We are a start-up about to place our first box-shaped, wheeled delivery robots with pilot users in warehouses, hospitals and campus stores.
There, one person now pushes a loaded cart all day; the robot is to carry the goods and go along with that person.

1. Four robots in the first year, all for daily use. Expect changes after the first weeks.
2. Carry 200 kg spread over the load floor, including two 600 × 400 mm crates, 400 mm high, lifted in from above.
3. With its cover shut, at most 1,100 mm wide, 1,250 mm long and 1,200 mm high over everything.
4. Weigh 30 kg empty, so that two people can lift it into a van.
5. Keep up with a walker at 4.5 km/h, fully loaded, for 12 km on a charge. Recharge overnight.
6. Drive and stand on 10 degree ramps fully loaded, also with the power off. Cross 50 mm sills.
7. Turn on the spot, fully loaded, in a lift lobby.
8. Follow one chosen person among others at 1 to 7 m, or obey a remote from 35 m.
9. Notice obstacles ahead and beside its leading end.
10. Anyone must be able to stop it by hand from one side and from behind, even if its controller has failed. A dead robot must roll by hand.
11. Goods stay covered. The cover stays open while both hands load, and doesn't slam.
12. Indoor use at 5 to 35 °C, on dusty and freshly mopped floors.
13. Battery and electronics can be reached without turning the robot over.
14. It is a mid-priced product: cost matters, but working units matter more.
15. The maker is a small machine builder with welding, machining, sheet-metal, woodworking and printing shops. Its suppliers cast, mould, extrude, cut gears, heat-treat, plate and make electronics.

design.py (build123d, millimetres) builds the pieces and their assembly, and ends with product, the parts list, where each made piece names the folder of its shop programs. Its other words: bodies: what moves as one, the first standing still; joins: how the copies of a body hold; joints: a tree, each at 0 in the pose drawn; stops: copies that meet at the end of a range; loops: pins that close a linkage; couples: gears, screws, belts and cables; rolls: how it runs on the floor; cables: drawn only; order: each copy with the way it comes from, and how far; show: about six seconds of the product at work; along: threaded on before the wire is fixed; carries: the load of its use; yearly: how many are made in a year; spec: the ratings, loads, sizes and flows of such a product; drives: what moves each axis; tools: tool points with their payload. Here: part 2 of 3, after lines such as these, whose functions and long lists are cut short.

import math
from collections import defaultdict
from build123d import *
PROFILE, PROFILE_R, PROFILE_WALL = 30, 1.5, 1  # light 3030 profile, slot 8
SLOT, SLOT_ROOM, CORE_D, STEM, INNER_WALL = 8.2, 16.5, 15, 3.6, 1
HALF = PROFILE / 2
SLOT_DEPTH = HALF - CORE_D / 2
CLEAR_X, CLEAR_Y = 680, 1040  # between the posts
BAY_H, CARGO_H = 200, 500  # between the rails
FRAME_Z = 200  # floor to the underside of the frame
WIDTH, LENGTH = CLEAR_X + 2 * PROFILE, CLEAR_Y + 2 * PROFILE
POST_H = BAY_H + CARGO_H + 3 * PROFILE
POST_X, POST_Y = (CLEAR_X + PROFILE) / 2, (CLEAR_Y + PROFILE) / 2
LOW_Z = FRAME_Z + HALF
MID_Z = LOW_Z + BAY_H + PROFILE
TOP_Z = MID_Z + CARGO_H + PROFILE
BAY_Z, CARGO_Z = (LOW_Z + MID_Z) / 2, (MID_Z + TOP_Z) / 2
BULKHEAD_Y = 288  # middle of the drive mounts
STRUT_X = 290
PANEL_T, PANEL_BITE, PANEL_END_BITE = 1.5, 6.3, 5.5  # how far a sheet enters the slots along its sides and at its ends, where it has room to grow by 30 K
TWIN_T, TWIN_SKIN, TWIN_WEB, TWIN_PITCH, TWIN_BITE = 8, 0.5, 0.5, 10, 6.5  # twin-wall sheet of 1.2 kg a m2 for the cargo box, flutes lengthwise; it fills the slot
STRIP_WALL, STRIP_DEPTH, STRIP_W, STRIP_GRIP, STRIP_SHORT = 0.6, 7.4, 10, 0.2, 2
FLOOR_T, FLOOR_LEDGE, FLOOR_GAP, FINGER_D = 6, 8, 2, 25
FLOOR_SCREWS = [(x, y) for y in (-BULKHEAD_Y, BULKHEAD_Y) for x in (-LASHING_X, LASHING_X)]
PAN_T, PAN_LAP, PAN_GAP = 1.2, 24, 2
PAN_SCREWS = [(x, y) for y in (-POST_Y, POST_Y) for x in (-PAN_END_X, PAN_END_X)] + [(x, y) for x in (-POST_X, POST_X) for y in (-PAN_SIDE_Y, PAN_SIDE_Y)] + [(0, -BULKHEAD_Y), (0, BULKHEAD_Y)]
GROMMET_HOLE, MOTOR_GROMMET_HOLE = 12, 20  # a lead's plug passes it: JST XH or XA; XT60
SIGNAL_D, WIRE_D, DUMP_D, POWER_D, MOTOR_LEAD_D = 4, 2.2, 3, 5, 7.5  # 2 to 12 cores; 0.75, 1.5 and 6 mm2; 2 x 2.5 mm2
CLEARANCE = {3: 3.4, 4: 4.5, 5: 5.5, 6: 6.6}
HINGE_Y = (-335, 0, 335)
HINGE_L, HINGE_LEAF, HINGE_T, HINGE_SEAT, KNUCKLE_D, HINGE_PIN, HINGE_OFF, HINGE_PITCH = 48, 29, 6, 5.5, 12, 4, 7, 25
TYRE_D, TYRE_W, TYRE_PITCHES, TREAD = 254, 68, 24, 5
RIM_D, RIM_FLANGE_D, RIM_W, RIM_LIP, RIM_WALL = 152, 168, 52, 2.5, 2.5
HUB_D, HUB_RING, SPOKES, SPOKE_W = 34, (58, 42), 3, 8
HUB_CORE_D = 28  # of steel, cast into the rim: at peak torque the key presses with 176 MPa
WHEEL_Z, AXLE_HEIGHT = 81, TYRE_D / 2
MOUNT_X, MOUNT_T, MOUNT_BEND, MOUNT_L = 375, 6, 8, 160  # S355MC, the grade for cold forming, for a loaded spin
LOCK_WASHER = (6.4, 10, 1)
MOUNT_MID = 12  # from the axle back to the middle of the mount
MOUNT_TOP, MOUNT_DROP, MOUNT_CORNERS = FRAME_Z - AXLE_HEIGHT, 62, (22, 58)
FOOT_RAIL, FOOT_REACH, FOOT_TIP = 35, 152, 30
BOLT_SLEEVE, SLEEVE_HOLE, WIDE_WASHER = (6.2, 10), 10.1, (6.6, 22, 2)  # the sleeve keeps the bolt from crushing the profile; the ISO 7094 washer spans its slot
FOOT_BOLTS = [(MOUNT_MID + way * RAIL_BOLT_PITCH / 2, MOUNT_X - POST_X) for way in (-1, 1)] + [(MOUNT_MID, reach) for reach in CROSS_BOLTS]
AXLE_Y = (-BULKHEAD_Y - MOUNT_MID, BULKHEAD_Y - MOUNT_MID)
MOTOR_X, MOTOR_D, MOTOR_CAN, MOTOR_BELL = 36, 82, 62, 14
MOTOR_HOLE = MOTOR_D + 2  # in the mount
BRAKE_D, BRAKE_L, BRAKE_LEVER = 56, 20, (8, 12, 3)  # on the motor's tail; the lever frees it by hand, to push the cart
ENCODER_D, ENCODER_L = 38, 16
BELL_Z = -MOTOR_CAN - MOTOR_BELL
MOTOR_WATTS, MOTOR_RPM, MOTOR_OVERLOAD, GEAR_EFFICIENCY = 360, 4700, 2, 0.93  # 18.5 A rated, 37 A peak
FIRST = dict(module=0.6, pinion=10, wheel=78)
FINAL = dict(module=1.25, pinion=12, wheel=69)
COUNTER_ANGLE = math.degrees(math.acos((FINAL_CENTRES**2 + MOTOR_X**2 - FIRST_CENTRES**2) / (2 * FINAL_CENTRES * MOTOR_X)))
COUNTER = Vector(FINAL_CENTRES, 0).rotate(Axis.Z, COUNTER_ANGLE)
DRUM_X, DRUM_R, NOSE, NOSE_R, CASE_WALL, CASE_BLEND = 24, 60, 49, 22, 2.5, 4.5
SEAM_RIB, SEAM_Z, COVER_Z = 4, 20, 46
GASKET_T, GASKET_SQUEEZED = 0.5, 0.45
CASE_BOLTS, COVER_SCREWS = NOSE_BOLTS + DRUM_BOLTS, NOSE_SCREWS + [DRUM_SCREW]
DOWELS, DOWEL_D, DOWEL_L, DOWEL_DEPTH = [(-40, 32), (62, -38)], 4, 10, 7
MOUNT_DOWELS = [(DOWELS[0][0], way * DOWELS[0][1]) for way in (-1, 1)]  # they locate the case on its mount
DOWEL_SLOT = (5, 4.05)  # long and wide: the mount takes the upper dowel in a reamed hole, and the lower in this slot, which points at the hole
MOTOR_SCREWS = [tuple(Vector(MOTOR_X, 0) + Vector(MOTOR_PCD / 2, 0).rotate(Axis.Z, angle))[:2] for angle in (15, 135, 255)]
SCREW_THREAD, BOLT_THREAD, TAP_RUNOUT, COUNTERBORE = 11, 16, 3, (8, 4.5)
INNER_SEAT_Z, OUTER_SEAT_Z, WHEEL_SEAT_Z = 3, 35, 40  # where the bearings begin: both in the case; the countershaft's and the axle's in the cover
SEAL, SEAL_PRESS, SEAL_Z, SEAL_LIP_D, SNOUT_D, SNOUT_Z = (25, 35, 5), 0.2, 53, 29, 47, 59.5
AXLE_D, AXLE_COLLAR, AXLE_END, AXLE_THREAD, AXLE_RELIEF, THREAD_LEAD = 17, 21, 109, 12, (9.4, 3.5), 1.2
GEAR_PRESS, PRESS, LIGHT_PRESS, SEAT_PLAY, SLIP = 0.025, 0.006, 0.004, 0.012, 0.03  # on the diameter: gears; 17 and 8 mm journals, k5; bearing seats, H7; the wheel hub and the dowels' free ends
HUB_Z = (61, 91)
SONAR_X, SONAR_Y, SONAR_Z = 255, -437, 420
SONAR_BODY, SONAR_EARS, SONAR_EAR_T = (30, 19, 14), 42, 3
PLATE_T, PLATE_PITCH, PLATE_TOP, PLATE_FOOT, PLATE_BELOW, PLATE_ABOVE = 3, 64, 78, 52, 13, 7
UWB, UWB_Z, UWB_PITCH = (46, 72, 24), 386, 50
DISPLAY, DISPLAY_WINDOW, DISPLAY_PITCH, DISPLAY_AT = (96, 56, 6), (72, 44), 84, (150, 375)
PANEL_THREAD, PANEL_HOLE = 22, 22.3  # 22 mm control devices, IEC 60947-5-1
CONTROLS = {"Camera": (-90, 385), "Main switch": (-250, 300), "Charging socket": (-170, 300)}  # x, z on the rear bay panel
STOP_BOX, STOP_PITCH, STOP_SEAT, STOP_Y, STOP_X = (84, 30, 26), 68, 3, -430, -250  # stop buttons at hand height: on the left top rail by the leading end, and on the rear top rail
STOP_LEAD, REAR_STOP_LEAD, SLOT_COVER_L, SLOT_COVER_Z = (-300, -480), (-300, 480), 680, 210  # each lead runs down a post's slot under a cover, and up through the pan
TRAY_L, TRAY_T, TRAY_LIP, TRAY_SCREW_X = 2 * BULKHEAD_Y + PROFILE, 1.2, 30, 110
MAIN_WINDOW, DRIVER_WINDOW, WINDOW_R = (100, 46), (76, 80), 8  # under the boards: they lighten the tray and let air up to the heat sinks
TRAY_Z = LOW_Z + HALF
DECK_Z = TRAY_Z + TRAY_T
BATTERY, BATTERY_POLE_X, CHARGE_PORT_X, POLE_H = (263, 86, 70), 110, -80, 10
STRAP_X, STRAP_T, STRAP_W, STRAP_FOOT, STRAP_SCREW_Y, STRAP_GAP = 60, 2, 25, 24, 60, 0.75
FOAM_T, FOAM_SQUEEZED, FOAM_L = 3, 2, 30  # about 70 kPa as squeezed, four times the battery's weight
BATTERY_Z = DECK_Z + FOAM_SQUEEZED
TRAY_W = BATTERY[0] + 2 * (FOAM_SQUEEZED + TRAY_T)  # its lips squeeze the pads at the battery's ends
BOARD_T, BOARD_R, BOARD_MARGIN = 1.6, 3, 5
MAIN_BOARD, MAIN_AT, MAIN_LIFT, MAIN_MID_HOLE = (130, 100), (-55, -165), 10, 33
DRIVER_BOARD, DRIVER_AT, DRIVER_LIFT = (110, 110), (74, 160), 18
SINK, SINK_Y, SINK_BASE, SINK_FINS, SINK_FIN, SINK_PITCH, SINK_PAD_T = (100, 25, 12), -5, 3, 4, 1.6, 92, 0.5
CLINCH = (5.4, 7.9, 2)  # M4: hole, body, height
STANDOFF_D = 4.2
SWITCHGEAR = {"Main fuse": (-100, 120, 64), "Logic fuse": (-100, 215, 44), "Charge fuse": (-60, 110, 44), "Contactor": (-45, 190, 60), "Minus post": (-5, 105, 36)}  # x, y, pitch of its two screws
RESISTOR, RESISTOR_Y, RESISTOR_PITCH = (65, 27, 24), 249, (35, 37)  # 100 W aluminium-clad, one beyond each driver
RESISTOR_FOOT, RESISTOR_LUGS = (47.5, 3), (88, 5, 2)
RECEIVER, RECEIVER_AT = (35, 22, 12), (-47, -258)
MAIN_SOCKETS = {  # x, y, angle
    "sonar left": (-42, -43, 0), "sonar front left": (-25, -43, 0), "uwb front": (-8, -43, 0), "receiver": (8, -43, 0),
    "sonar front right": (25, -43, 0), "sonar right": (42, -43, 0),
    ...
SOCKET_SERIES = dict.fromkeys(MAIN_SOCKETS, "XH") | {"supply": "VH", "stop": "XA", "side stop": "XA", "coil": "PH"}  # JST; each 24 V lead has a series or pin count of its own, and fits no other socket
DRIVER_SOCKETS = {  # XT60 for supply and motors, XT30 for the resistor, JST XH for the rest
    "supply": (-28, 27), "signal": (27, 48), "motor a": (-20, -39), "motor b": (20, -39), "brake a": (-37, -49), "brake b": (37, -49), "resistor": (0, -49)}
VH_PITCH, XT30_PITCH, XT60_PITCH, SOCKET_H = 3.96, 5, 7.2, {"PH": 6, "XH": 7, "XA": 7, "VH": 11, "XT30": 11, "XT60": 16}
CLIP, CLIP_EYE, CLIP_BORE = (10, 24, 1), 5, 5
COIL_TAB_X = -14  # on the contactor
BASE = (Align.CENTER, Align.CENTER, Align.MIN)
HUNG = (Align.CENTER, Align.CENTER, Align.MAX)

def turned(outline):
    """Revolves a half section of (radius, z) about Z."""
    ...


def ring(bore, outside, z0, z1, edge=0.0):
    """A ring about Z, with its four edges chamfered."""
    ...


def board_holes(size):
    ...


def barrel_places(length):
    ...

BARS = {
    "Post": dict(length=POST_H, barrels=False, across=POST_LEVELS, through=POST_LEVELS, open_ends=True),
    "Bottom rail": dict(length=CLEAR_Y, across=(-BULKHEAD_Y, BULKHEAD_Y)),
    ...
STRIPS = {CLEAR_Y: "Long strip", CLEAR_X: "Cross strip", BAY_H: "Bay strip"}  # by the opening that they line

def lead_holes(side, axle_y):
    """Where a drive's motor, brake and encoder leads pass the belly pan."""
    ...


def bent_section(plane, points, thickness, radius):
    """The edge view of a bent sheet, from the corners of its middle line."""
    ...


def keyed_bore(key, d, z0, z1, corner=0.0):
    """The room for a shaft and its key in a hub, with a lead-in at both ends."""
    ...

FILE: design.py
def mount_plate():
    """The right mount: an upright plate that the motor passes, and a foot under the rail and the crossmember."""
    front, rear, t = MOUNT_MID - MOUNT_L / 2, MOUNT_MID + MOUNT_L / 2, MOUNT_T
    edge_view = Plane((MOUNT_MID, 0, 0), x_dir=(0, 1, 0), z_dir=(1, 0, 0))
    with BuildPart() as mount:
        extrude(bent_section(edge_view, [(-MOUNT_DROP, -t / 2), (MOUNT_TOP - t / 2, -t / 2), (MOUNT_TOP - t / 2, -FOOT_REACH)], t, MOUNT_BEND), amount=MOUNT_L / 2, both=True)
        low = mount.edges().filter_by(Axis.Z).group_by(Axis.Y)[0].sort_by(Axis.X)
        fillet(low[0], MOUNT_CORNERS[0])
        fillet(mount.edges().filter_by(Axis.Z).group_by(Axis.Y)[0].sort_by(Axis.X)[-1], MOUNT_CORNERS[1])
        with BuildSketch(Plane.XZ.offset(-MOUNT_TOP)):
            Polygon((front, -FOOT_RAIL), (front, -FOOT_REACH), (MOUNT_MID - FOOT_TIP / 2, -FOOT_REACH), align=None)
            Polygon((rear, -FOOT_RAIL), (MOUNT_MID + FOOT_TIP / 2, -FOOT_REACH), (rear, -FOOT_REACH), align=None)
        extrude(amount=t, mode=Mode.SUBTRACT)
        with Locations((MOTOR_X, 0)):
            Hole(MOTOR_HOLE / 2)
        with Locations(*CASE_BOLTS):
            Hole(CLEARANCE[5] / 2)
        with Locations(MOUNT_DOWELS[1]):
            Hole((DOWEL_D + SLIP) / 2)
        with BuildSketch():
            with Locations(MOUNT_DOWELS[0]):
                SlotOverall(*DOWEL_SLOT, rotation=90)
        extrude(amount=-t, mode=Mode.SUBTRACT)
        with Locations(*[Plane((x, MOUNT_TOP, -reach), z_dir=(0, 1, 0)) for x, reach in FOOT_BOLTS]):
            Hole(CLEARANCE[6] / 2, t)
    return mount.part


def make_right_mount():
    return mount_plate()


def make_left_mount():
    with BuildPart() as mount:
        add(mount_plate())
        mirror(about=Plane.XZ, mode=Mode.REPLACE)
    return mount.part


# ================================================================ wheel, about its middle plane
VALVE_ANGLE, VALVE_D, VALVE_L, CARCASS, TUBE_WALL = 60, 7, 20, 3, 0.8


def make_rim():
    seat, flange, side, well = RIM_D / 2, RIM_FLANGE_D / 2, RIM_W / 2, RIM_D / 2 - RIM_WALL
    hub_in, hub_out = (z - WHEEL_Z for z in HUB_Z)
    with BuildPart() as rim:
        add(turned([(well, -side + 4), (seat + 1, -side), (flange, -side), (flange, -side + RIM_LIP), (seat, -side + RIM_LIP), (seat, side - RIM_LIP),
                    (flange, side - RIM_LIP), (flange, side), (seat + 1, side), (well, side - 4)]))
        with BuildSketch(Plane.XZ):
            Polygon((HUB_D / 2 - 2, hub_in + 6), (well + 1, -2), (well + 1, side - 3), (seat + 1, side), (HUB_RING[1] / 2 + 2, side), (HUB_RING[1] / 2 + 2, hub_out - 1), (HUB_D / 2 - 2, hub_out - 1), align=None)
        spoke = extrude(amount=SPOKE_W / 2, both=True, mode=Mode.PRIVATE)
        with PolarLocations(0, SPOKES):
            add(spoke)
        add(turned([(0, hub_in), (HUB_D / 2, hub_in), (HUB_D / 2, hub_out - 8), (HUB_RING[0] / 2, hub_out - 2), (HUB_RING[0] / 2, side), (HUB_RING[1] / 2, side), (HUB_RING[1] / 2, hub_out), (0, hub_out)]))
        with Locations((0, 0, hub_in)):
            Cylinder(HUB_CORE_D / 2, hub_out - hub_in, align=BASE, mode=Mode.SUBTRACT)
        with PolarLocations(seat, 1, VALVE_ANGLE):
            Cylinder(VALVE_D / 2 + 0.5, 4 * RIM_WALL, rotation=(0, 90, 0), mode=Mode.SUBTRACT)
    return rim.part


def make_wheel_hub():
    """The steel core of the rim's hub, knurled and cast in; it takes the key."""
    hub_in, hub_out = (z - WHEEL_Z for z in HUB_Z)
    with BuildPart() as hub:
        with Locations((0, 0, hub_in)):
            Cylinder(HUB_CORE_D / 2, hub_out - hub_in, align=BASE)
        add(keyed_bore("wheel", AXLE_D, hub_in, hub_out), mode=Mode.SUBTRACT)
    return hub.part


def tyre_section(inset, bead_wall=0):
    """Sidewalls and crown, inset from the top of the tread; the beads stand on the rim between its flanges."""
    bead, crown = RIM_W / 2 - RIM_LIP - bead_wall, TYRE_D / 2 - inset
    seat, flange, side = RIM_D / 2, RIM_FLANGE_D / 2, TYRE_W / 2 - inset * 0.7
    shoulder = (crown - 15 + inset * 0.3, side - 3)
    with BuildSketch(Plane.XZ) as section:
        with BuildLine():
            for way in (-1, 1):
                Line((seat, way * bead), (flange, way * bead))
                ThreePointArc((flange, way * bead), (102, way * side), (shoulder[0], way * shoulder[1]))
            ThreePointArc((shoulder[0], -shoulder[1]), (crown, 0), shoulder)
            Line((seat, -bead), (seat, bead))
        make_face()
    return section.sketch


def make_tyre():
    pitch, side = 360 / TYRE_PITCHES, TYRE_W / 2
    blocks = [(-8, 8, 0, 0.7), (11, 23, 0.5, 0.72), (-23, -11, 0.5, 0.72)] + [(*band, start, 0.33) for band in ((26, side + 1), (-side - 1, -26)) for start in (0.1, 0.6)]  # z0, z1, start and length in pitches
    with BuildPart() as tyre:
        revolve(tyre_section(TREAD), Axis.Z)
        knobs = []
        for z0, z1, start, length in blocks:
            with BuildSketch(Plane.XZ, mode=Mode.PRIVATE) as block:
                add(Plane.XZ.to_local_coords(tyre_section(0)))
                with Locations((TYRE_D / 2 + 1, z0)):
                    Rectangle(28, z1 - z0, align=(Align.MAX, Align.MIN), mode=Mode.INTERSECT)
            knob = revolve(block.sketch, Axis.Z, pitch * length, mode=Mode.PRIVATE)
            knobs += [knob.rotate(Axis.Z, pitch * (k + start - blocks[0][3] / 2)) for k in range(TYRE_PITCHES)]
        add(knobs)
        revolve(tyre_section(TREAD + CARCASS, CARCASS), Axis.Z, mode=Mode.SUBTRACT)
    return tyre.part


def make_inner_tube():
    with BuildPart() as tube:
        revolve(tyre_section(TREAD + CARCASS, CARCASS), Axis.Z)
        with PolarLocations(RIM_D / 2 + TUBE_WALL / 2, 1, VALVE_ANGLE):
            Cylinder(VALVE_D / 2, VALVE_L, rotation=(0, 90, 0), align=HUNG)
        with PolarLocations(RIM_D / 2, 1, VALVE_ANGLE):
            Cylinder(1.5, 2 * VALVE_L, rotation=(0, 90, 0), mode=Mode.SUBTRACT)
        revolve(offset(tyre_section(TREAD + CARCASS, CARCASS), -TUBE_WALL, mode=Mode.PRIVATE), Axis.Z, mode=Mode.SUBTRACT)
    return tube.part


# ================================================================ sensors and controls: z = 0 is the face they sit on, +Z outward
def make_sensor_plate():
    """The origin is the middle of the sensor."""
    rail = MID_Z - SONAR_Z
    with BuildPart() as plate:
        with BuildSketch() as plan:
            Polygon((-PLATE_FOOT / 2, -PLATE_BELOW), (PLATE_FOOT / 2, -PLATE_BELOW), (PLATE_FOOT / 2, 6), (PLATE_TOP / 2, rail - PLATE_ABOVE), (PLATE_TOP / 2, rail + PLATE_ABOVE),
                    (-PLATE_TOP / 2, rail + PLATE_ABOVE), (-PLATE_TOP / 2, rail - PLATE_ABOVE), (-PLATE_FOOT / 2, 6), align=None)
            fillet(plan.vertices(), 4)
        extrude(amount=PLATE_T)
        Hole(GROMMET_HOLE / 2)
        with Locations((-PLATE_PITCH / 2, rail), (PLATE_PITCH / 2, rail)):
            Hole(CLEARANCE[4] / 2)
        with GridLocations(SONAR_EARS, 0, 2, 1):
            Hole(1.5)
    return plate.part


def make_ultrasonic_sensor():
    wide, high, deep = SONAR_BODY
    with BuildPart() as sensor:
        with BuildSketch():
            RectangleRounded(wide, high, 6)
        extrude(amount=deep)
        fillet(sensor.edges().group_by(Axis.Z)[-1], 1)
        with BuildSketch():
            SlotCenterToCenter(SONAR_EARS, 8)
        extrude(amount=SONAR_EAR_T)
        with GridLocations(SONAR_EARS, 0, 2, 1):
            Hole(CLEARANCE[3] / 2)
        with Locations((-6.5, 0, deep), (6.5, 0, deep)):
            Hole(5.5, 0.5)
    return sensor.part


UWB_LAMP_AT, UWB_FACE = (0, -16), 0.6


def make_uwb_module():
    wide, high, deep = UWB
    with BuildPart() as module:
        with BuildSketch():
            RectangleRounded(wide, high, 4)
        extrude(amount=deep)
        fillet(module.edges().group_by(Axis.Z)[-1], 2)
        with BuildSketch(Plane.XY.offset(deep)):
            RectangleRounded(wide - 12, high - 14, 2)
        extrude(amount=-UWB_FACE, mode=Mode.SUBTRACT)
        with GridLocations(0, UWB_PITCH, 1, 2):
            Cylinder(1.5, 7, align=BASE, mode=Mode.SUBTRACT)
    return module.part


def make_uwb_lamp():
    with BuildPart() as lamp:
        Cylinder(2, 1.2, align=BASE)
        fillet(lamp.edges().sort_by(Axis.Z)[-1], 1)
    return lamp.part


def make_display():
    wide, high, deep = DISPLAY
    with BuildPart() as display:
        with BuildSketch():
            RectangleRounded(wide, high, 3)
        extrude(amount=deep)
        with BuildSketch():
            RectangleRounded(DISPLAY_WINDOW[0] - 1, DISPLAY_WINDOW[1] - 1, 2)
        extrude(amount=-DEVICE_DEPTH["Display"])
        with Locations((0, 0, deep)):
            Box(64, 38, 1, align=HUNG, mode=Mode.SUBTRACT)
        with GridLocations(DISPLAY_PITCH, 0, 2, 1):
            Cylinder(1.5, deep - 0.8, align=BASE, mode=Mode.SUBTRACT)
    return display.part


DEVICE_DEPTH = {"Display": 16, "Camera": 34, "Main switch": 34, "Charging socket": 26}  # behind the panel's face
DEVICE_THREAD = 14


def panel_device(name, head):
    """A 22 mm threaded barrel with its terminal block behind; head is the half section in front of the panel."""
    r = PANEL_THREAD / 2
    return turned([(0, -DEVICE_DEPTH[name]), (r - 2, -DEVICE_DEPTH[name]), (r - 2, -DEVICE_THREAD), (r, -DEVICE_THREAD), (r, 0), *head])


def make_camera():
    return panel_device("Camera", [(15, 0), (15, 6), (12, 9), (8, 9), (7, 7), (0, 8)])


def make_stop_box():
    long, wide, deep = STOP_BOX
    with BuildPart() as box:
        with BuildSketch():
            RectangleRounded(long, wide, 5)
        extrude(amount=deep)
        fillet(box.edges().group_by(Axis.Z)[-1], 1.5)
        with Locations((-STOP_PITCH / 2, 0, deep), (STOP_PITCH / 2, 0, deep)):
            CounterBoreHole(CLEARANCE[4] / 2, COUNTERBORE[0] / 2, deep - STOP_SEAT)
        with Locations((0, 0, deep)):
            add(make_stop_head(), mode=Mode.SUBTRACT)
    return box.part


def make_stop_head():
    return turned([(0, -8), (11, -8), (11, -4), (9, -4), (9, 9), (15, 11), (15, 16), (10, 19), (0, 20)])


def make_slot_cover():
    """It lies on the profile's face (y = 0), and its legs snap behind the lips."""
    side, wall, barb = SLOT / 2 - 0.05, STRIP_WALL, 0.4
    half = [(STRIP_W / 2, -wall), (STRIP_W / 2, 0), (side, 0), (side, PROFILE_WALL), (side + barb, PROFILE_WALL + 0.1), (side, 4), (side - wall, 4), (side - wall, 0)]
    with BuildPart() as cover:
        with BuildSketch():
            Polygon(*half, *[(-x, y) for x, y in reversed(half)], align=None)
        extrude(amount=SLOT_COVER_L)
    return cover.part


def make_main_switch():
    with BuildPart() as switch:
        add(panel_device("Main switch", [(14.5, 0), (14.5, 4), (12, 7), (0, 7)]))
        with BuildSketch(Plane.XY.offset(7)):
            SlotOverall(22, 7, rotation=90)
        extrude(amount=12)
    return switch.part


def make_charging_socket():
    with BuildPart() as socket:
        add(panel_device("Charging socket", [(13.5, 0), (13.5, 3), (0, 3)]))
        add(ring(15, 18, -10, 3), mode=Mode.SUBTRACT)
        with Locations((0, 0, 3)), PolarLocations(4, 3):
            Hole(1.2, 11)
    return socket.part


def make_panel_nut():
    return hexagon_nut(PANEL_THREAD, 27, 4)


# ================================================================ equipment tray
MAIN_PLACE = Pos(*MAIN_AT, TRAY_Z + MAIN_LIFT)
DRIVER_PLACES = {"front": Pos(DRIVER_AT[0], -DRIVER_AT[1], TRAY_Z + DRIVER_LIFT), "rear": Pos(*DRIVER_AT, TRAY_Z + DRIVER_LIFT) * Rot(Z=180)}
MAIN_HOLES = board_holes(MAIN_BOARD) + [(0, -MAIN_MID_HOLE), (0, MAIN_MID_HOLE)]
MAIN_STANDOFFS = [tuple((MAIN_PLACE * Pos(at)).position)[:2] for at in MAIN_HOLES]
DRIVER_STANDOFFS = [tuple((place * Pos(at)).position)[:2] for place in DRIVER_PLACES.values() for at in board_holes(DRIVER_BOARD)]
STRAP_SCREWS = [(x, y) for x in (-STRAP_X, STRAP_X) for y in (-STRAP_SCREW_Y, STRAP_SCREW_Y)]
GEAR_SCREWS = [(x, y + way * pitch / 2) for x, y, pitch in SWITCHGEAR.values() for way in (-1, 1)]
RESISTOR_PLACES = {end: Pos(DRIVER_AT[0], way * RESISTOR_Y, DECK_Z) for end, way in {"front": -1, "rear": 1}.items()}
RESISTOR_HOLES = [(x * RESISTOR_PITCH[0] / 2, y * RESISTOR_PITCH[1] / 2) for x in (-1, 1) for y in (-1, 1)]
RESISTOR_SCREWS = [tuple((place * Pos(at)).position)[:2] for place in RESISTOR_PLACES.values() for at in RESISTOR_HOLES]
TRAY_SCREWS = [(x, y) for y in (-BULKHEAD_Y, BULKHEAD_Y) for x in (-TRAY_SCREW_X, TRAY_SCREW_X)]
STRAP_H = BATTERY[2] + 2 * FOAM_SQUEEZED + STRAP_T
STRAP_SIDE = BATTERY[1] / 2 + STRAP_GAP + STRAP_T


def make_tray():
    side, t = TRAY_W / 2 - TRAY_T / 2, TRAY_T
    with BuildPart() as tray:
        extrude(bent_section(Plane.XZ, [(-side, TRAY_LIP), (-side, t / 2), (side, t / 2), (side, TRAY_LIP)], t, t), amount=TRAY_L / 2, both=True)
        with Locations(*TRAY_SCREWS):
            Hole(CLEARANCE[6] / 2)
        with Locations(*STRAP_SCREWS, *GEAR_SCREWS, *RESISTOR_SCREWS):
            Hole(CLINCH[0] / 2)
        with Locations(*MAIN_STANDOFFS, *DRIVER_STANDOFFS):
            Hole(STANDOFF_D / 2)
        with BuildSketch():
            with Locations(MAIN_AT):
                RectangleRounded(*MAIN_WINDOW, WINDOW_R)
            with Locations(*[(DRIVER_AT[0], way * DRIVER_AT[1]) for way in (-1, 1)]):
                RectangleRounded(*DRIVER_WINDOW, WINDOW_R)
        extrude(amount=t, mode=Mode.SUBTRACT)
    return tray.part


def make_battery_strap():
    t = STRAP_T
    side, top, toe = STRAP_SIDE - t / 2, STRAP_H - t / 2, STRAP_SIDE + STRAP_FOOT
    with BuildPart() as strap:
        extrude(bent_section(Plane.YZ, [(-toe, t / 2), (-side, t / 2), (-side, top), (side, top), (side, t / 2), (toe, t / 2)], t, t), amount=STRAP_W / 2, both=True)
        with GridLocations(0, 2 * STRAP_SCREW_Y, 1, 2):
            Hole(CLEARANCE[4] / 2)
    return strap.part


def make_battery_pad():
    with BuildPart() as pad:
        with BuildSketch():
            RectangleRounded(STRAP_W, FOAM_L, 2)
        extrude(amount=FOAM_T)
    return pad.part


def make_battery():
    with BuildPart() as battery:
        Box(*BATTERY, align=BASE)
        fillet(battery.edges(), 4)
        with Locations(*[(x, 0, BATTERY[2]) for x in (-BATTERY_POLE_X, BATTERY_POLE_X)]):
            Cylinder(7, POLE_H, align=BASE)
        with Locations((CHARGE_PORT_X, 0, BATTERY[2])):
            Box(6, 11, POLE_H, align=BASE)
    return battery.part


POLE_D, GEAR_FOOT_T = 9, 3
GEAR_BODIES = {"Main fuse": (26, 50, 20, 30), "Logic fuse": (16, 30, 22, 18), "Charge fuse": (16, 30, 22, 18), "Contactor": (40, 46, 44, 24), "Minus post": (22, 22, 14, 0)}  # width, length, height, pitch of its poles


def switchgear(name):
    """A body with two screw feet, and its poles on top."""
    wide, long, high, poles = GEAR_BODIES[name]
    pitch = SWITCHGEAR[name][2]
    with BuildPart() as unit:
        with BuildSketch():
            RectangleRounded(wide, long, 3)
        extrude(amount=high)
        with BuildSketch():
            SlotCenterToCenter(pitch, 12, rotation=90)
        extrude(amount=GEAR_FOOT_T)
        with GridLocations(0, pitch, 1, 2):
            Hole(CLEARANCE[4] / 2)
        with Locations(*{(0, way * poles / 2, high) for way in (-1, 1)}):
            Cylinder(POLE_D / 2 + (0 if poles else 5), POLE_H, align=BASE)
    return unit.part


def make_main_fuse():
    return switchgear("Main fuse")


def make_logic_fuse():
    return switchgear("Logic fuse")


def make_charge_fuse():
    return switchgear("Charge fuse")


def make_contactor():
    with BuildPart() as contactor:
        add(switchgear("Contactor"))
        with Locations((COIL_TAB_X, 0, GEAR_BODIES["Contactor"][2])):
            Box(6, 9, POLE_H, align=BASE)
    return contactor.part


def make_brake_resistor():
    with BuildPart() as resistor:
        Box(*RESISTOR, align=BASE)
        fillet(resistor.edges().filter_by(Axis.X).group_by(Axis.Z)[-1], 5)
        Box(RESISTOR[0], *RESISTOR_FOOT, align=BASE)
        with Locations((0, 0, RESISTOR[2] / 2)):
            Box(*RESISTOR_LUGS)
        with Locations(*RESISTOR_HOLES):
            Hole(CLEARANCE[4] / 2)
    return resistor.part


def make_minus_post():
    return switchgear("Minus post")


def make_receiver():
    with BuildPart() as receiver:
        with BuildSketch():
            RectangleRounded(*RECEIVER[:2], 2)
        extrude(amount=RECEIVER[2])
    return receiver.part


def make_cable_clip():
    with BuildPart() as clip:
        Box(*CLIP, align=BASE)
        with BuildSketch(Plane.XZ):
            with Locations((0, CLIP_EYE)):
                Circle(CLIP_BORE / 2 + 1)
                Rectangle(CLIP_BORE, CLIP_EYE, align=(Align.CENTER, Align.MAX))
                Circle(CLIP_BORE / 2, mode=Mode.SUBTRACT)
                Rectangle(1.5, CLIP_BORE, align=(Align.CENTER, Align.MIN), mode=Mode.SUBTRACT)
        extrude(amount=4, both=True)
    return clip.part


SINK_SCREWS = [(way * SINK_PITCH / 2, SINK_Y) for way in (-1, 1)]


def bare_board(size, holes):
    with BuildPart() as board:
        with BuildSketch():
            RectangleRounded(*size, BOARD_R)
            with Locations(*holes):
                Circle(1.6, mode=Mode.SUBTRACT)
        extrude(amount=BOARD_T)
    return board.part


def make_main_board():
    return bare_board(MAIN_BOARD, MAIN_HOLES)


def make_driver_board():
    return bare_board(DRIVER_BOARD, board_holes(DRIVER_BOARD) + SINK_SCREWS)


def sink_section():
    _, wide, high = SINK
    with BuildSketch() as section:
        Rectangle(wide, SINK_BASE, align=(Align.CENTER, Align.MAX))
        with GridLocations((wide - SINK_FIN) / (SINK_FINS - 1), 0, SINK_FINS, 1):
            Rectangle(SINK_FIN, high, align=(Align.CENTER, Align.MAX))
    return section.sketch


def make_heat_sink():
    with BuildPart() as sink:
        extrude(Plane.YZ * sink_section(), amount=SINK[0] / 2, both=True)
        with GridLocations(SINK_PITCH, 0, 2, 1):
            Hole(1.5)
    return sink.part


def make_thermal_pad():
    with BuildPart() as pad:
        with BuildSketch():
            RectangleRounded(*SINK[:2], 1)
            with GridLocations(SINK_PITCH, 0, 2, 1):
                Circle(CLEARANCE[3] / 2, mode=Mode.SUBTRACT)
        extrude(amount=SINK_PAD_T)
    return pad.part


# ================================================================ standard fasteners
CAP_HEADS = {4: (7, 3), 5: (8.5, 4), 6: (10, 5)}  # ISO 4762: diameter, key
BUTTON_HEADS = {3: (5.7, 1.65, 2), 4: (7.6, 2.2, 2.5), 6: (10.5, 3.3, 4)}  # ISO 7380: diameter, height, key


def hexagon_socket(key, top, depth):
    with BuildPart() as socket:
        with BuildSketch(Plane.XY.offset(top)):
            RegularPolygon(key / 2, 6, major_radius=False)
        extrude(amount=-depth)
    return socket.part


def shank(d, length):
    return [(0, -length), (d * 0.39, -length), (d / 2, -length + min(0.12 * d, 0.6))]


def cap_screw(d, length):
    head, key = CAP_HEADS[d]
    with BuildPart() as screw:
        add(turned([*shank(d, length), (d / 2, 0), (head / 2, 0), (head / 2, 0.9 * d), (head / 2 - 0.1 * d, d), (0, d)]))
        add(hexagon_socket(key, d, 0.55 * d), mode=Mode.SUBTRACT)
    return screw.part


def button_screw(d, length):
    head, high, key = BUTTON_HEADS[d]
    with BuildPart() as screw:
        with BuildSketch(Plane.XZ):
            with BuildLine():
                Polyline((0.2 * head, high), (0, high), *shank(d, length), (d / 2, 0), (head / 2, 0), (head / 2, 0.15 * high))
                RadiusArc((0.2 * head, high), (head / 2, 0.15 * high), 0.55 * head)
            make_face()
        revolve(axis=Axis.Z)
        add(hexagon_socket(key, high, 0.6 * high), mode=Mode.SUBTRACT)
    return screw.part


def hexagon_nut(d, flats, high, collar=0):
    """collar: the height of a locknut's nylon ring."""
    with BuildPart() as nut:
        with BuildSketch():
            RegularPolygon(flats / 2, 6, major_radius=False)
        extrude(amount=high)
        if collar:
            add(turned([(0, high), (0.47 * flats, high), (0.4 * flats, high + collar), (0, high + collar)]))
        Hole(d / 2)
    return nut.part


def make_dowel():
    r = DOWEL_D / 2
    return turned([(0, 0), (r - 0.4, 0), (r, 0.4), (r, DOWEL_L - 0.4), (r - 0.4, DOWEL_L), (0, DOWEL_L)])


def make_clinch_nut():
    hole, body, high = CLINCH
    return turned([(2, -0.9), (hole / 2, -0.9), (hole / 2, 0), (body / 2, 0), (body / 2, high), (2, high)])


# ================================================================ where each copy stands, and the order in which it goes in
X, Y, Z = Vector(1, 0, 0), Vector(0, 1, 0), Vector(0, 0, 1)
PLACES, BODIES = defaultdict(list), defaultdict(list)
JOINS, JOINTS, LOOPS, STOPS, COUPLES, DRIVES, ORDER = [], [], [], [], [], [], []


def facing(origin, z_dir, x_dir=None):
    return Location(Plane(origin=origin, x_dir=x_dir, z_dir=z_dir))


def outward(place):
    return Plane(place).z_dir


def copy(piece, place, body="frame"):
    """Places the next copy of a piece and gives its name."""
    PLACES[piece].append(place)
    BODIES[body].append(name := f"{piece}-{len(PLACES[piece])}")
    return name


def put(names, way=None, travel=30):
    step = {"put": [names] if isinstance(names, str) else list(names)}
    return step | {"from": tuple(way), "travel": travel} if way else step


def reached_in(names, off):
    """The step for what goes in under a bearer: down through the open box, along, and then on to its place from off."""
    return {"put": list(names), "path": [(0, 0, off), (0, 60, 0), (0, 0, POST_H)]}


def group(name, steps, way=None, travel=30):
    return [{"group": name, "steps": steps}, put("@" + name, way, travel)]


def fastened(piece, places, body="frame", travel=30):
    """The step that puts screws, nuts or pins along their own axis."""
    return put([copy(piece, place, body) for place in places], outward(places[0]), travel)


def bar(piece, centre, along, face, nuts=(), body="frame", bushes=False):
    """A bar with its slot nuts, each (piece, point on a face, that face's normal), and a barrel nut and screw in each end. Gives its name and steps."""
    length, name = BARS[piece]["length"], copy(piece, facing(centre, along, face), body)
    steps = [put(name)]
    if nuts:
        steps.append(put([copy(nut, facing(at, normal, along), body) for nut, at, normal in nuts], along, length + PROFILE))
    if BARS[piece].get("barrels", True):
        steps.append(put([copy("Barrel nut", facing(Vector(centre) + along * z + face * HALF, face, along), body) for z in barrel_places(length)], face))
        if bushes:
            steps += [fastened("Shear bush", [facing(Vector(centre) + along * end * length / 2, along * end)], body, 40) for end in (-1, 1)]
        steps += [fastened("Frame screw", [facing(Vector(centre) + along * end * (length / 2 + PROFILE_WALL), along * end)], body, 50) for end in (-1, 1)]
    return name, steps


def trimmed_panel(piece, centre, across, up, size, way, travel):
    """A panel in the middle of its slots, with a strip pushed on each edge. Gives its name and steps."""
    normal = across.cross(up)
    sheet = copy(piece, facing(Vector(centre) - normal * PANEL_T / 2, normal, across))
    steps = [put(sheet)]
    for into, reach, length in [(-across, *size), (across, *size), (-up, *size[::-1]), (up, *size[::-1])]:
        strip = copy(STRIPS[length], facing(Vector(centre) + into * reach / 2, normal.cross(into), normal))
        JOINS.append([strip, sheet, "clamp"])
        steps.append(put(strip, into, 20))
    return sheet, group(f"{sheet} with strips", steps, way, travel)


def grommet(piece, place, sheet):
    JOINS.append([name := copy(piece, place), sheet, "snap"])
    return put(name, outward(place), 10)


def drive_place(side, axle_y):
    return facing((side * MOUNT_X, axle_y, AXLE_HEIGHT), X * side, Y)


SIDES = {-1: "left", 1: "right"}
SONARS = {"front left": facing((-SONAR_X, -LENGTH / 2, SONAR_Z), -Y, X), "front right": facing((SONAR_X, -LENGTH / 2, SONAR_Z), -Y, X),
          "left": facing((-WIDTH / 2, SONAR_Y, SONAR_Z), -X, -Y), "right": facing((WIDTH / 2, SONAR_Y, SONAR_Z), X, Y),
          "rear left": facing((-SONAR_X, LENGTH / 2, SONAR_Z), Y, -X), "rear right": facing((SONAR_X, LENGTH / 2, SONAR_Z), Y, -X),
          "left at rear": facing((-WIDTH / 2, -SONAR_Y, SONAR_Z), -X, -Y), "right at rear": facing((WIDTH / 2, -SONAR_Y, SONAR_Z), X, Y)}
PLATE_SCREWS = {name: [place * Pos(way * PLATE_PITCH / 2, MID_Z - SONAR_Z) for way in (-1, 1)] for name, place in SONARS.items()}
FOOT_SCREWS = {(side, y): [(side * (MOUNT_X - reach), y + x) for x, reach in FOOT_BOLTS] for side in SIDES for y in AXLE_Y}  # two in the rail, then two through the crossmember
UNDER_SCREWS = PAN_SCREWS + [at for screws in FOOT_SCREWS.values() for at in screws[:2]]
HINGE_SCREWS_Y = [y + way * HINGE_PITCH / 2 for y in HINGE_Y for way in (-1, 1)]


def under_nuts(x=None, y=None):
    """The nuts in the bottom slot of the bottom rail on that line."""
    return [("Slot nut M6", (*at, FRAME_Z), -Z) for at in UNDER_SCREWS if at[0] == x or at[1] == y]


def sonar_nuts(*names):
    return [("Slot nut M4", place.position, outward(place)) for name in names for place in PLATE_SCREWS[name]]


def bulkhead(name, y, inward):
    """A crossmember over the drives, a cargo bearer, and two struts between them."""
    tray_nuts = [("Slot nut M6", (*at, TRAY_Z), Z) for at in TRAY_SCREWS if at[1] == y]
    floor_nuts = [("Slot nut M6", (*at, MID_Z + HALF), Z) for at in FLOOR_SCREWS if at[1] == y]
    steps = bar("Crossmember", (0, y, LOW_Z), X, inward, under_nuts(y=y) + tray_nuts, bushes=True)[1]
    for side in SIDES:
        steps += group(f"{name} {SIDES[side]} strut", bar("Strut", (side * STRUT_X, y, BAY_Z), Z, inward)[1], X * side, 120)
    steps += group(f"{name} bearer", bar("Bulkhead rail", (0, y, MID_Z), X, inward, floor_nuts, bushes=True)[1], X, WIDTH)
    return group(f"{name} bulkhead", steps, -inward, LENGTH / 2)


def long_rail(side, z, nuts, way=None, travel=30):
    return group(f"{SIDES[side]} {LEVELS[z]} rail", bar(f"{LEVELS[z].capitalize()} rail", (side * POST_X, 0, z), Y, X * side, nuts)[1], way, travel)


def end_rail(end, z, nuts=()):
    return group(f"{ENDS[end]} {LEVELS[z]} rail", bar("Cross rail", (0, end * POST_Y, z), X, Y * end, nuts)[1], Z, POST_H)

# ---------------------------------------------------------------- the cage: bulkheads and bay side panels between the four lower long rails
LEVELS, ENDS = {LOW_Z: "bottom", MID_Z: "middle", TOP_Z: "top"}, {-1: "front", 1: "rear"}
ORDER += long_rail(1, LOW_Z, under_nuts(x=POST_X)) + bulkhead("front", -BULKHEAD_Y, Y) + long_rail(1, MID_Z, sonar_nuts("right", "right at rear"), -Y, LENGTH)
ORDER += group("middle bearer", bar("Middle bearer", (0, 0, MID_Z), X, Y, bushes=True)[1], Y, LENGTH) + bulkhead("rear", BULKHEAD_Y, -Y)
ORDER += long_rail(-1, LOW_Z, under_nuts(x=-POST_X), Y, LENGTH) + long_rail(-1, MID_Z, sonar_nuts("left", "left at rear"), Y, LENGTH)
bay_sides, bay_ends = {}, {}
for side in SIDES:
    bay_sides[side], steps = trimmed_panel("Bay side panel", (side * POST_X, 0, BAY_Z), Y, Z, (CLEAR_Y, BAY_H), Y, LENGTH)
    ORDER += steps
ORDER.append(put([copy("Post", Pos(side * POST_X, end * POST_Y, FRAME_Z + POST_H / 2)) for side in SIDES for end in ENDS], Z, BAY_H + 3 * PROFILE))

# ---------------------------------------------------------------- the equipment tray, built on the bench and slid in over the crossmembers
bench = [put(tray := copy("Tray", Pos(Z=TRAY_Z)))]
clinch_nuts = [copy("Clinch nut M4", facing((*at, TRAY_Z), -Z)) for at in STRAP_SCREWS + GEAR_SCREWS + RESISTOR_SCREWS]
standoffs = [copy("Short standoff", Pos(*at, TRAY_Z)) for at in MAIN_STANDOFFS] + [copy("Tall standoff", Pos(*at, TRAY_Z)) for at in DRIVER_STANDOFFS]
JOINS += [[name, tray, "press"] for name in clinch_nuts + standoffs]
bench += [put(clinch_nuts, -Z), put(standoffs, -Z), put(copy("Main board", MAIN_PLACE), Z), fastened("Board screw", [MAIN_PLACE * Pos(*at, BOARD_T) for at in MAIN_HOLES])]
for name, place in DRIVER_PLACES.items():
    under = place * Pos(0, SINK_Y, -SINK_PAD_T)
    steps = [put(copy("Heat sink", under)), put(copy("Thermal pad", under), Z), put(copy("Driver board", place), Z), fastened("Board screw", [place * Pos(*at, BOARD_T) for at in SINK_SCREWS])]
    bench += group(f"{name} driver", steps, Z) + [fastened("Board screw", [place * Pos(*at, BOARD_T) for at in board_holes(DRIVER_BOARD)])]
bench += [put([copy(name, Pos(x, y, DECK_Z)) for name, (x, y, _) in SWITCHGEAR.items()], Z), fastened("Small screw", [Pos(*at, DECK_Z + GEAR_FOOT_T) for at in GEAR_SCREWS])]
bench += [put([copy("Brake resistor", place) for place in RESISTOR_PLACES.values()], Z), fastened("Small screw", [Pos(*at, DECK_Z + RESISTOR_FOOT[1]) for at in RESISTOR_SCREWS])]
stuck_on = [copy("Receiver", Pos(*RECEIVER_AT, DECK_Z))] + [copy("Battery pad", Pos(x, 0, DECK_Z)) for x in (-STRAP_X, STRAP_X)]
end_pads = [copy("Battery pad", facing((side * (TRAY_W / 2 - TRAY_T), 0, TRAY_Z + TRAY_LIP - STRAP_W / 2 - 1), X * -side, Z)) for side in SIDES]
JOINS += [[name, tray, "glue"] for name in stuck_on + end_pads]  # pads, clips and receiver are self-adhesive
bench += [put(stuck_on + end_pads, Z), put(copy("Battery", Pos(Z=BATTERY_Z)), Z)]
for x in (-STRAP_X, STRAP_X):
    strap, pad = copy("Battery strap", Pos(x, 0, DECK_Z)), copy("Battery pad", Pos(x, 0, DECK_Z + STRAP_H - STRAP_T - FOAM_T))
    JOINS.append([pad, strap, "glue"])
    bench += group(f"strap at {x}", [put(strap), put(pad, -Z, 80)], Z, 80)
bench.append(fastened("Small screw", [Pos(*at, DECK_Z + STRAP_T) for at in STRAP_SCREWS]))
ORDER += [{"group": "tray", "steps": bench}, {"put": ["@tray"], "path": [(0, 0, 5), (0, LENGTH, 0)]}]
ORDER.append(reached_in([copy("Sheet screw", Pos(*at, DECK_Z)) for at in TRAY_SCREWS], 40))

# ---------------------------------------------------------------- the ends of the bay, its sensors and controls
for end, piece in {-1: "Front bay panel", 1: "Control panel"}.items():
    bay_ends[end], steps = trimmed_panel(piece, (0, end * POST_Y, BAY_Z), X, Z, (CLEAR_X, BAY_H), Z, POST_H)
    ORDER += end_rail(end, LOW_Z, under_nuts(y=end * POST_Y)) + steps + end_rail(end, MID_Z, sonar_nuts(f"{ENDS[end]} left", f"{ENDS[end]} right"))


def on_end_panel(end, x, z):
    return facing((x, end * (POST_Y + PANEL_T / 2), z), Y * end, X * -end)


BEHIND = Pos(Z=-PANEL_T) * Rot(X=180)  # from a panel's outer face to its inner one
for name, place in SONARS.items():
    sheet = bay_sides[1 if name.startswith("right") else -1] if name.startswith(("left", "right")) else bay_ends[-1 if name.startswith("front") else 1]
    sensor = place * Pos(Z=PLATE_T)
    ORDER += [grommet("Signal grommet", place * Pos(Z=-HALF - PANEL_T / 2), sheet), put(copy("Sensor plate", place), outward(place)),
              fastened("Plate screw", [screw * Pos(Z=PLATE_T) for screw in PLATE_SCREWS[name]]), put(copy("Ultrasonic sensor", sensor), outward(place)),
              fastened("Board screw", [sensor * Pos(way * SONAR_EARS / 2, 0, SONAR_EAR_T) for way in (-1, 1)])]
for end in ENDS:
    place = on_end_panel(end, 0, UWB_Z)
    ORDER += [put([copy("UWB module", place), copy("UWB lamp", place * Pos(*UWB_LAMP_AT, UWB[2] - UWB_FACE))], Y * end),
              fastened("Board screw", [place * Pos(0, way * UWB_PITCH / 2) * BEHIND for way in (-1, 1)])]
place = on_end_panel(1, *DISPLAY_AT)
ORDER += [put(copy("Display", place), Y), fastened("Board screw", [place * Pos(way * DISPLAY_PITCH / 2, 0) * BEHIND for way in (-1, 1)])]
ORDER += [put([copy(name, on_end_panel(1, *at)) for name, at in CONTROLS.items()], Y, 50), fastened("Panel nut", [on_end_panel(1, *at) * BEHIND for at in CONTROLS.values()], travel=50)]

# ---------------------------------------------------------------- belly pan, drives and wheels
pan = copy("Belly pan", Pos(Z=FRAME_Z - PAN_T))
ORDER += [put(pan, -Z), fastened("Sheet screw", [facing((*at, FRAME_Z - PAN_T), -Z) for at in PAN_SCREWS])]
ORDER += [grommet(piece, facing((*at, FRAME_Z), -Z), pan) for side in SIDES for y in AXLE_Y for piece, at in zip(("Motor grommet", "Signal grommet", "Signal grommet"), lead_holes(side, y))]
ORDER += [grommet("Signal grommet", facing((*at, FRAME_Z), -Z), pan) for at in (STOP_LEAD, REAR_STOP_LEAD)]


def meshing(angle, toward, teeth, other):
    """How far a wheel of other teeth is turned to mesh with one that is turned by angle; toward is the direction to it."""
    return toward + 180 + (180 - (angle - toward) * teeth) / other


COUNTER_TURN = meshing(0, COUNTER_ANGLE, FINAL["wheel"], FINAL["pinion"]) % (360 / FINAL["pinion"])
ROTOR_TURN = meshing(COUNTER_TURN, math.degrees(math.atan2(-COUNTER.Y, MOTOR_X - COUNTER.X)), FIRST["wheel"], FIRST["pinion"])
FINAL_RATIO, FIRST_RATIO = FINAL["wheel"] / FINAL["pinion"], FIRST["wheel"] / FIRST["pinion"]
WHEEL_TORQUE = math.floor(MOTOR_WATTS / (MOTOR_RPM * math.pi / 30) * FIRST_RATIO * FINAL_RATIO * GEAR_EFFICIENCY)  # 30 N m, which a loaded spin takes at a friction of 0.7
WHEEL_SPEED = math.floor(6 * MOTOR_RPM / FIRST_RATIO / FINAL_RATIO)  # 5 km/h


def bearing(name, place, shaft, body):
    """It is pressed on its shaft by the inner ring; the outer ring slides into its seat."""
    inner, outer = copy(f"Bearing {name} inner", place, body), copy(f"Bearing {name} outer", place)
    JOINS.append([inner, shaft, "press"])
    return [inner, outer]


def drive(side, axle_y):
    """One mount, gearmotor and wheel. Gives the joint's name and its tyre."""
    name = f"{'front' if axle_y < 0 else 'rear'} {SIDES[side]}"
    wheel, counter, rotor = f"{name} wheel", f"{name} countershaft", f"{name} rotor"
    at, out = drive_place(side, axle_y), X * side
    at_motor, at_counter, at_wheel = at * Pos(MOTOR_X, 0, -GASKET_SQUEEZED), at * Pos(COUNTER) * Rot(Z=COUNTER_TURN), at * Pos(Z=WHEEL_Z)
    case, cover = copy("Gear case", at), copy("Gear cover", at)
    axle, final = copy("Axle", at, wheel), copy("Final wheel", at, wheel)
    shaft, first = copy("Countershaft", at_counter, counter), copy("First wheel", at_counter, counter)
    stator, pinion = copy("Motor body", at_motor), copy("Motor rotor", at_motor * Rot(Z=ROTOR_TURN), rotor)
    dowels = [copy("Dowel", at * Pos(x, y, SEAM_Z - DOWEL_L / 2)) for x, y in DOWELS]
    mount_dowels = [copy("Dowel", at * Pos(x, y, -DOWEL_L / 2)) for x, y in MOUNT_DOWELS]
    seal, tyre = copy("Shaft seal", at * Pos(Z=SEAL_Z)), copy("Tyre", at_wheel, wheel)
    JOINS.extend([[final, axle, "press"], [first, shaft, "press"], [seal, cover, "press"]] + [[dowel, case, "press"] for dowel in dowels + mount_dowels])

    gearmotor = [put(case), put(dowels, out), put(mount_dowels, -out), put(copy("Motor gasket", at), -out),
                 put([stator, copy("Motor end bell", at_motor), copy("Motor brake", at_motor), copy("Encoder", at_motor), pinion], -out),
                 fastened("Motor screw", [at * Pos(x, y, CASE_WALL) for x, y in MOTOR_SCREWS])]
    train = group(f"{name} axle", [put(axle), put(copy("Gear key", at, wheel), Y, 10), put(final, out, 100), put(copy("Gear spacer", at, wheel), out, 80),
                                   put(bearing("6203", at * Pos(Z=WHEEL_SEAT_Z), axle, wheel), out, 80), put(bearing("6003", at * Pos(Z=INNER_SEAT_Z), axle, wheel), -out)])
    train += group(counter, [put(shaft), put(copy("Counter key", at_counter, counter), Plane(at_counter).x_dir, 10), put(first, -out),
                             put(bearing("608", at_counter * Pos(Z=INNER_SEAT_Z), shaft, counter), -out), put(bearing("608", at_counter * Pos(Z=OUTER_SEAT_Z), shaft, counter), out)],
                   (at_counter.position - at.position).normalized())
    gearmotor += group(f"{name} gear train", train, out, 40) + [put(copy("Case gasket", at * Pos(Z=SEAM_Z)), out, 100)]
    # The gears are packed with lithium grease, NLGI 1, before the cover goes on.
    gearmotor += group(f"{name} cover", [put(cover), put(seal, -out, 45)], out, 100)
    gearmotor += [fastened("Cover screw", [at * Pos(x, y, COVER_Z - COUNTERBORE[1]) for x, y in COVER_SCREWS], travel=40),
                  put(copy("Seal sleeve", at, wheel), out, 70), put(copy("Wheel key", at, wheel), Y, 10)]

    feet = [facing((*xy, FRAME_Z - MOUNT_T), -Z) for xy in FOOT_SCREWS[side, axle_y]]
    tops = [Pos(*xy, FRAME_Z + PROFILE) for xy in FOOT_SCREWS[side, axle_y][2:]]
    ORDER.extend([put(copy(f"{SIDES[side].capitalize()} mount", at), -Z), fastened("Lock washer", feet[:2]), fastened("Mount screw", [foot * Pos(Z=LOCK_WASHER[2]) for foot in feet[:2]]),
                  reached_in([copy("Bolt sleeve", top) for top in tops], 40), fastened("Mount bolt", feet[2:], travel=55), reached_in([copy("Wide washer", top) for top in tops], 40),
                  reached_in([copy("Mount nut", top * Pos(Z=WIDE_WASHER[2])) for top in tops], 40),
                  *group(f"{name} gearmotor", gearmotor, out, 130), fastened("Case bolt", [at * facing((x, y, -MOUNT_T), -Z) for x, y in CASE_BOLTS], travel=200),
                  put([copy("Rim", at_wheel, wheel), copy("Wheel hub", at_wheel, wheel), copy("Inner tube", at_wheel, wheel), tyre], out, 70),
                  fastened("Axle washer", [at * Pos(Z=HUB_Z[1])], wheel), fastened("Axle nut", [at * Pos(Z=HUB_Z[1] + AXLE_WASHER[2])], wheel)])
    JOINTS.extend({"name": body, "type": "hinge", "on": "frame", "moves": body, "at": place.position, "axis": X} for body, place in {wheel: at_wheel, counter: at_counter, rotor: at_motor}.items())
    COUPLES.extend([{"follows": counter, "drive": wheel, "ratio": -FINAL_RATIO, "between": [shaft, final]}, {"follows": rotor, "drive": counter, "ratio": -FIRST_RATIO, "between": [pinion, first]}])
    # The brake's 0.5 N m is 22 N m at the wheel; holding the loaded cart on 10 degrees takes 13.
    DRIVES.append({"joint": wheel, "by": [stator, pinion], "rated": WHEEL_TORQUE, "peak": MOTOR_OVERLOAD * WHEEL_TORQUE, "speed": WHEEL_SPEED, "brake": True})
    return [wheel, tyre]


AXLE_WASHER = (13, 24, 2.5)  # ISO 7089 M12
WHEELS = [drive(side, y) for y in AXLE_Y for side in (1, -1)]

# ---------------------------------------------------------------- the harness, all of it
def lead(d, colour, *points):
    """A lead along straight runs from point to point, with each corner rounded to 3.5 d."""
    points = [Vector(point) for point in points]
    ways = [(end - start).normalized() for start, end in zip(points, points[1:])]
    through = [(points[0], ways[0])]
    for corner, before, after in zip(points[1:], ways, ways[1:]):
        reach = 3.5 * d * math.tan(math.radians(before.get_angle(after) / 2))
        middle = corner + (after - before).normalized() * (math.hypot(3.5 * d, reach) - 3.5 * d)
        through += [(corner - before * reach, before), (middle, (before + after).normalized()), (corner + after * reach, after)]
    through.append((points[-1], ways[-1]))
    return {"d": d, "finish": f"{colour} rubber", "through": [["frame", at, way] for at, way in through]}


def over(at, z):
    return Vector(at.X, at.Y, z)


def bridge(d, colour, start, end, z):
    """A lead from one upright terminal to another, at height z."""
    return lead(d, colour, start, over(start, z), over(end, z), end)


def pole(name, way=0, aside=(0, 0)):
    (x, y, _), (_, _, high, pitch) = SWITCHGEAR[name], GEAR_BODIES[name]
    return Vector(x, y + way * pitch / 2, DECK_Z + high + POLE_H) + aside


def battery_pole(x, y=0):
    return Vector(x, y, BATTERY_Z + BATTERY[2] + POLE_H)


def resistor_leads(end):
    """From a driver's chopper to both lugs of its resistor."""
    turn = 1 if end == "front" else -1
    lugs = {way: (RESISTOR_PLACES[end] * Pos(turn * way * (RESISTOR_LUGS[0] - DUMP_D) / 2, 0, (RESISTOR[2] + RESISTOR_LUGS[2]) / 2)).position for way in (-1, 1)}
    return [bridge(DUMP_D, "red", driver_socket(end, "resistor", "XT30", way * XT30_PITCH / 2), lug, 278) for way, lug in lugs.items()]


def main_socket(name, aside=0):
    x, y, _ = MAIN_SOCKETS[name]
    return (MAIN_PLACE * Pos(x + aside, y, BOARD_T + SOCKET_H[SOCKET_SERIES[name]])).position


def driver_socket(end, name, kind, aside=0):
    x, y = DRIVER_SOCKETS[name]
    return (DRIVER_PLACES[end] * Pos(x + aside, y, BOARD_T + SOCKET_H[kind])).position


def device_back(name, aside=0):
    x, z = CONTROLS.get(name, DISPLAY_AT)
    return on_end_panel(1, x + aside, z).position - Y * DEVICE_DEPTH[name]


LOOM_Z, LOOM_Y, LEAD_OUT = MID_Z - HALF - CLIP_EYE, BULKHEAD_Y + 45, 45
SONAR_LANES = {"rear left": -118, "left at rear": -130}  # x of the leads that run beside the board's other ones
BEARERS = {-BULKHEAD_Y: "Bulkhead rail-1", 0: "Middle bearer-1", BULKHEAD_Y: "Bulkhead rail-2"}
clips, low_clips = [], []


def loom_clips(x, start, end):
    """Clips under the bearers that a lead at x passes on its way from start to that end."""
    for y in BEARERS:
        if (y - start) * end > 0:
            clips.append(copy("Cable clip", facing((x, y, MID_Z - HALF), -Z, X)))
            JOINS.append([clips[-1], BEARERS[y], "glue"])


def loom(d, colour, socket, device, inward, *detour, lane=None):
    """A lead from the main board, in clips under the bearers, to the back of a device; lane is the x at which it runs, if not the socket's."""
    end = 1 if device.Y > 0 else -1
    x, aside = (socket.X, []) if lane is None else (lane, [(lane, socket.Y + end * 20, LOOM_Z)])
    loom_clips(x, socket.Y, end)
    return lead(d, colour, socket, over(socket, LOOM_Z), *aside, (x, end * LOOM_Y, LOOM_Z), *detour, device + inward * LEAD_OUT, device)


def panel_wire(colour, terminal, z, device, *detour):
    """A wire from an upright terminal, at height z, to the back of a device on the control panel."""
    return lead(WIRE_D, colour, terminal, over(terminal, z), *detour, device - Y * LEAD_OUT, device)


def low_clip(x, y):
    """A clip on top of the crossmember at y; gives the height of its eye."""
    low_clips.append(copy("Cable clip", Pos(x, y, TRAY_Z)))
    JOINS.append([low_clips[-1], "Crossmember-1" if y < 0 else "Crossmember-2", "glue"])
    return TRAY_Z + CLIP_EYE


def drive_leads(side, axle_y):
    """From the motor's end bell, the brake and the encoder, up through their grommets, to the driver and the main board."""
    end = "front" if axle_y < 0 else "rear"
    (motor_x, motor_y), (brake_x, brake_y), (encoder_x, encoder_y) = lead_holes(side, axle_y)
    bell, bridge_name = MOUNT_X - GASKET_SQUEEZED + BELL_Z, "a" if (side < 0) == (end == "front") else "b"
    plug, brake_plug = driver_socket(end, f"motor {bridge_name}", "XT60"), driver_socket(end, f"brake {bridge_name}", "XH")
    socket = main_socket(f"encoder {end} {SIDES[side]}")
    if end == "front":
        motor_way, encoder_way = [(motor_x, motor_y, 315), (plug.X, motor_y - 28, 315)], [(encoder_x, encoder_y, 340), over(socket, 340)]
    else:
        rest = low_clip(encoder_x, BULKHEAD_Y)
        motor_way = [(motor_x, motor_y, 315), (plug.X, BULKHEAD_Y - 20, 315)]
        encoder_way = [(encoder_x, encoder_y, rest), (encoder_x, BULKHEAD_Y - 40, rest), (side * 160, -90, rest), (side * 150, socket.Y - 20, 325), over(socket, 325)]
    return [lead(MOTOR_LEAD_D, "black", (side * bell, motor_y, AXLE_HEIGHT), (motor_x, motor_y, AXLE_HEIGHT), *motor_way, over(plug, 315), plug),
            lead(SIGNAL_D, "yellow", (side * (bell - BRAKE_L), brake_y, AXLE_HEIGHT), (brake_x, brake_y, AXLE_HEIGHT), (brake_x, brake_y, 300), over(brake_plug, 300), brake_plug),
            lead(SIGNAL_D, "grey", (side * (bell - BRAKE_L - ENCODER_L), encoder_y, AXLE_HEIGHT), (encoder_x, encoder_y, AXLE_HEIGHT), *encoder_way, socket)]


def side_stop_lead():
    """From the box to the front left post, down its outer slot, and under the corner into the bay."""
    proud, sunk, under, socket, x = -WIDTH / 2 - 6, -WIDTH / 2 + SLOT_DEPTH - SIGNAL_D / 2 - 0.5, FRAME_Z - 19, main_socket("side stop"), -160
    rest = low_clip(x, -BULKHEAD_Y)
    return lead(SIGNAL_D, "black", (proud, STOP_Y - STOP_BOX[0] / 2, TOP_Z), (proud, -POST_Y, TOP_Z), (proud, -POST_Y, TOP_Z - 30), (sunk, -POST_Y, TOP_Z - 65), (sunk, -POST_Y, under),
                (*STOP_LEAD, under), (*STOP_LEAD, rest), (x, -BULKHEAD_Y - 50, rest), (x, socket.Y, rest), (x, socket.Y, 290), over(socket, 290), socket)


def rear_stop_lead():
    """From the main board in clips under the bearers, down through the pan, and up the rear left post's rear slot to the box."""
    proud, sunk, under, socket = LENGTH / 2 + 6, LENGTH / 2 - SLOT_DEPTH + SIGNAL_D / 2 + 0.5, FRAME_Z - 19, main_socket("stop")
    loom_clips(socket.X, socket.Y, 1)
    return lead(SIGNAL_D, "black", socket, over(socket, LOOM_Z), (socket.X, LOOM_Y, LOOM_Z), (*REAR_STOP_LEAD, 360), (*REAR_STOP_LEAD, under), (-POST_X, sunk, under),
                (-POST_X, sunk, TOP_Z - 65), (-POST_X, proud, TOP_Z - 30), (-POST_X, proud, TOP_Z), (STOP_X - STOP_BOX[0] / 2, proud, TOP_Z))


CABLES = [
    bridge(POWER_D, "red", battery_pole(-BATTERY_POLE_X), pole("Main fuse", -1), 335),
    bridge(POWER_D, "red", pole("Main fuse", 1, (1.5, -1.5)), pole("Contactor", -1), 310),
    bridge(POWER_D, "red", pole("Contactor", 1, (-2.6, 0)), driver_socket("front", "supply", "XT60", XT60_PITCH / 2), 365),
    bridge(POWER_D, "red", pole("Contactor", 1, (2.6, 0)), driver_socket("rear", "supply", "XT60", XT60_PITCH / 2), 312),
    bridge(POWER_D, "black", battery_pole(BATTERY_POLE_X), pole("Minus post", 0, (5, -2)), 335),
    bridge(POWER_D, "black", pole("Minus post", 0, (-2, -5)), driver_socket("front", "supply", "XT60", -XT60_PITCH / 2), 348),
    bridge(POWER_D, "black", pole("Minus post", 0, (2, 5)), driver_socket("rear", "supply", "XT60", -XT60_PITCH / 2), 325),
    bridge(WIRE_D, "red", pole("Main fuse", 1, (-2, 2)), pole("Logic fuse", -1), 280),
    panel_wire("red", pole("Logic fuse", 1), 280, device_back("Main switch", -4)),
    loom(WIRE_D, "red", main_socket("supply", -VH_PITCH / 2), device_back("Main switch", 4), -Y),
    bridge(WIRE_D, "black", pole("Minus post", 0, (-5, 2)), main_socket("supply", VH_PITCH / 2), 352),
    *resistor_leads("front"), *resistor_leads("rear"),
    bridge(WIRE_D, "red", battery_pole(CHARGE_PORT_X, 2.7), pole("Charge fuse", -1), 325),
    panel_wire("red", pole("Charge fuse", 1), 330, device_back("Charging socket", 4), (-130, LOOM_Y, 330)),
    panel_wire("black", battery_pole(CHARGE_PORT_X, -2.7), 345, device_back("Charging socket", -4), (-140, LOOM_Y, 345)),
    bridge(SIGNAL_D, "yellow", main_socket("coil"), pole("Contactor", 0, (COIL_TAB_X, 0)), 385),
    rear_stop_lead(),
    side_stop_lead(),
    loom(SIGNAL_D, "grey", main_socket("camera"), device_back("Camera"), -Y),
    loom(SIGNAL_D, "grey", main_socket("display"), device_back("Display"), -Y, (main_socket("display").X, LOOM_Y + 50, DISPLAY_AT[1])),
    *[loom(SIGNAL_D, "grey", main_socket(f"uwb {name}"), on_end_panel(end, 0, UWB_Z).position, Y * -end) for end, name in ENDS.items()],
    *[loom(SIGNAL_D, "grey", main_socket(f"sonar {name}"), (place * Pos(Z=PLATE_T)).position, -outward(place), lane=SONAR_LANES.get(name)) for name, place in SONARS.items()],
    bridge(3, "grey", main_socket("receiver"), Vector(*RECEIVER_AT, DECK_Z + RECEIVER[2]), 270),
    bridge(SIGNAL_D, "grey", main_socket("driver front"), driver_socket("front", "signal", "XH"), 290),
    bridge(SIGNAL_D, "grey", main_socket("driver rear"), driver_socket("rear", "signal", "XH"), 385),
    *[cable for side in SIDES for y in AXLE_Y for cable in drive_leads(side, y)],
]
ORDER += [reached_in(clips, -10), reached_in(low_clips, 10)]

# ---------------------------------------------------------------- the cargo box
floors = [copy("Cargo floor", Pos(Z=MID_Z + HALF) * Rot(Z=turn)) for turn in (0, 180)]
ORDER += [put(floors, Z, POST_H), fastened("Lashing eye", [Pos(*at, MID_Z + HALF + FLOOR_T) for at in FLOOR_SCREWS])]
WALL_Z = CARGO_Z - SLOT_DEPTH + TWIN_BITE  # the walls stand on the floor of their slots
side_walls = [copy("Upper side panel", facing((side * POST_X, 0, WALL_Z), X, Y)) for side in SIDES]
end_walls = [copy("Upper end panel", facing((0, end * POST_Y, WALL_Z), -Y, X)) for end in ENDS]
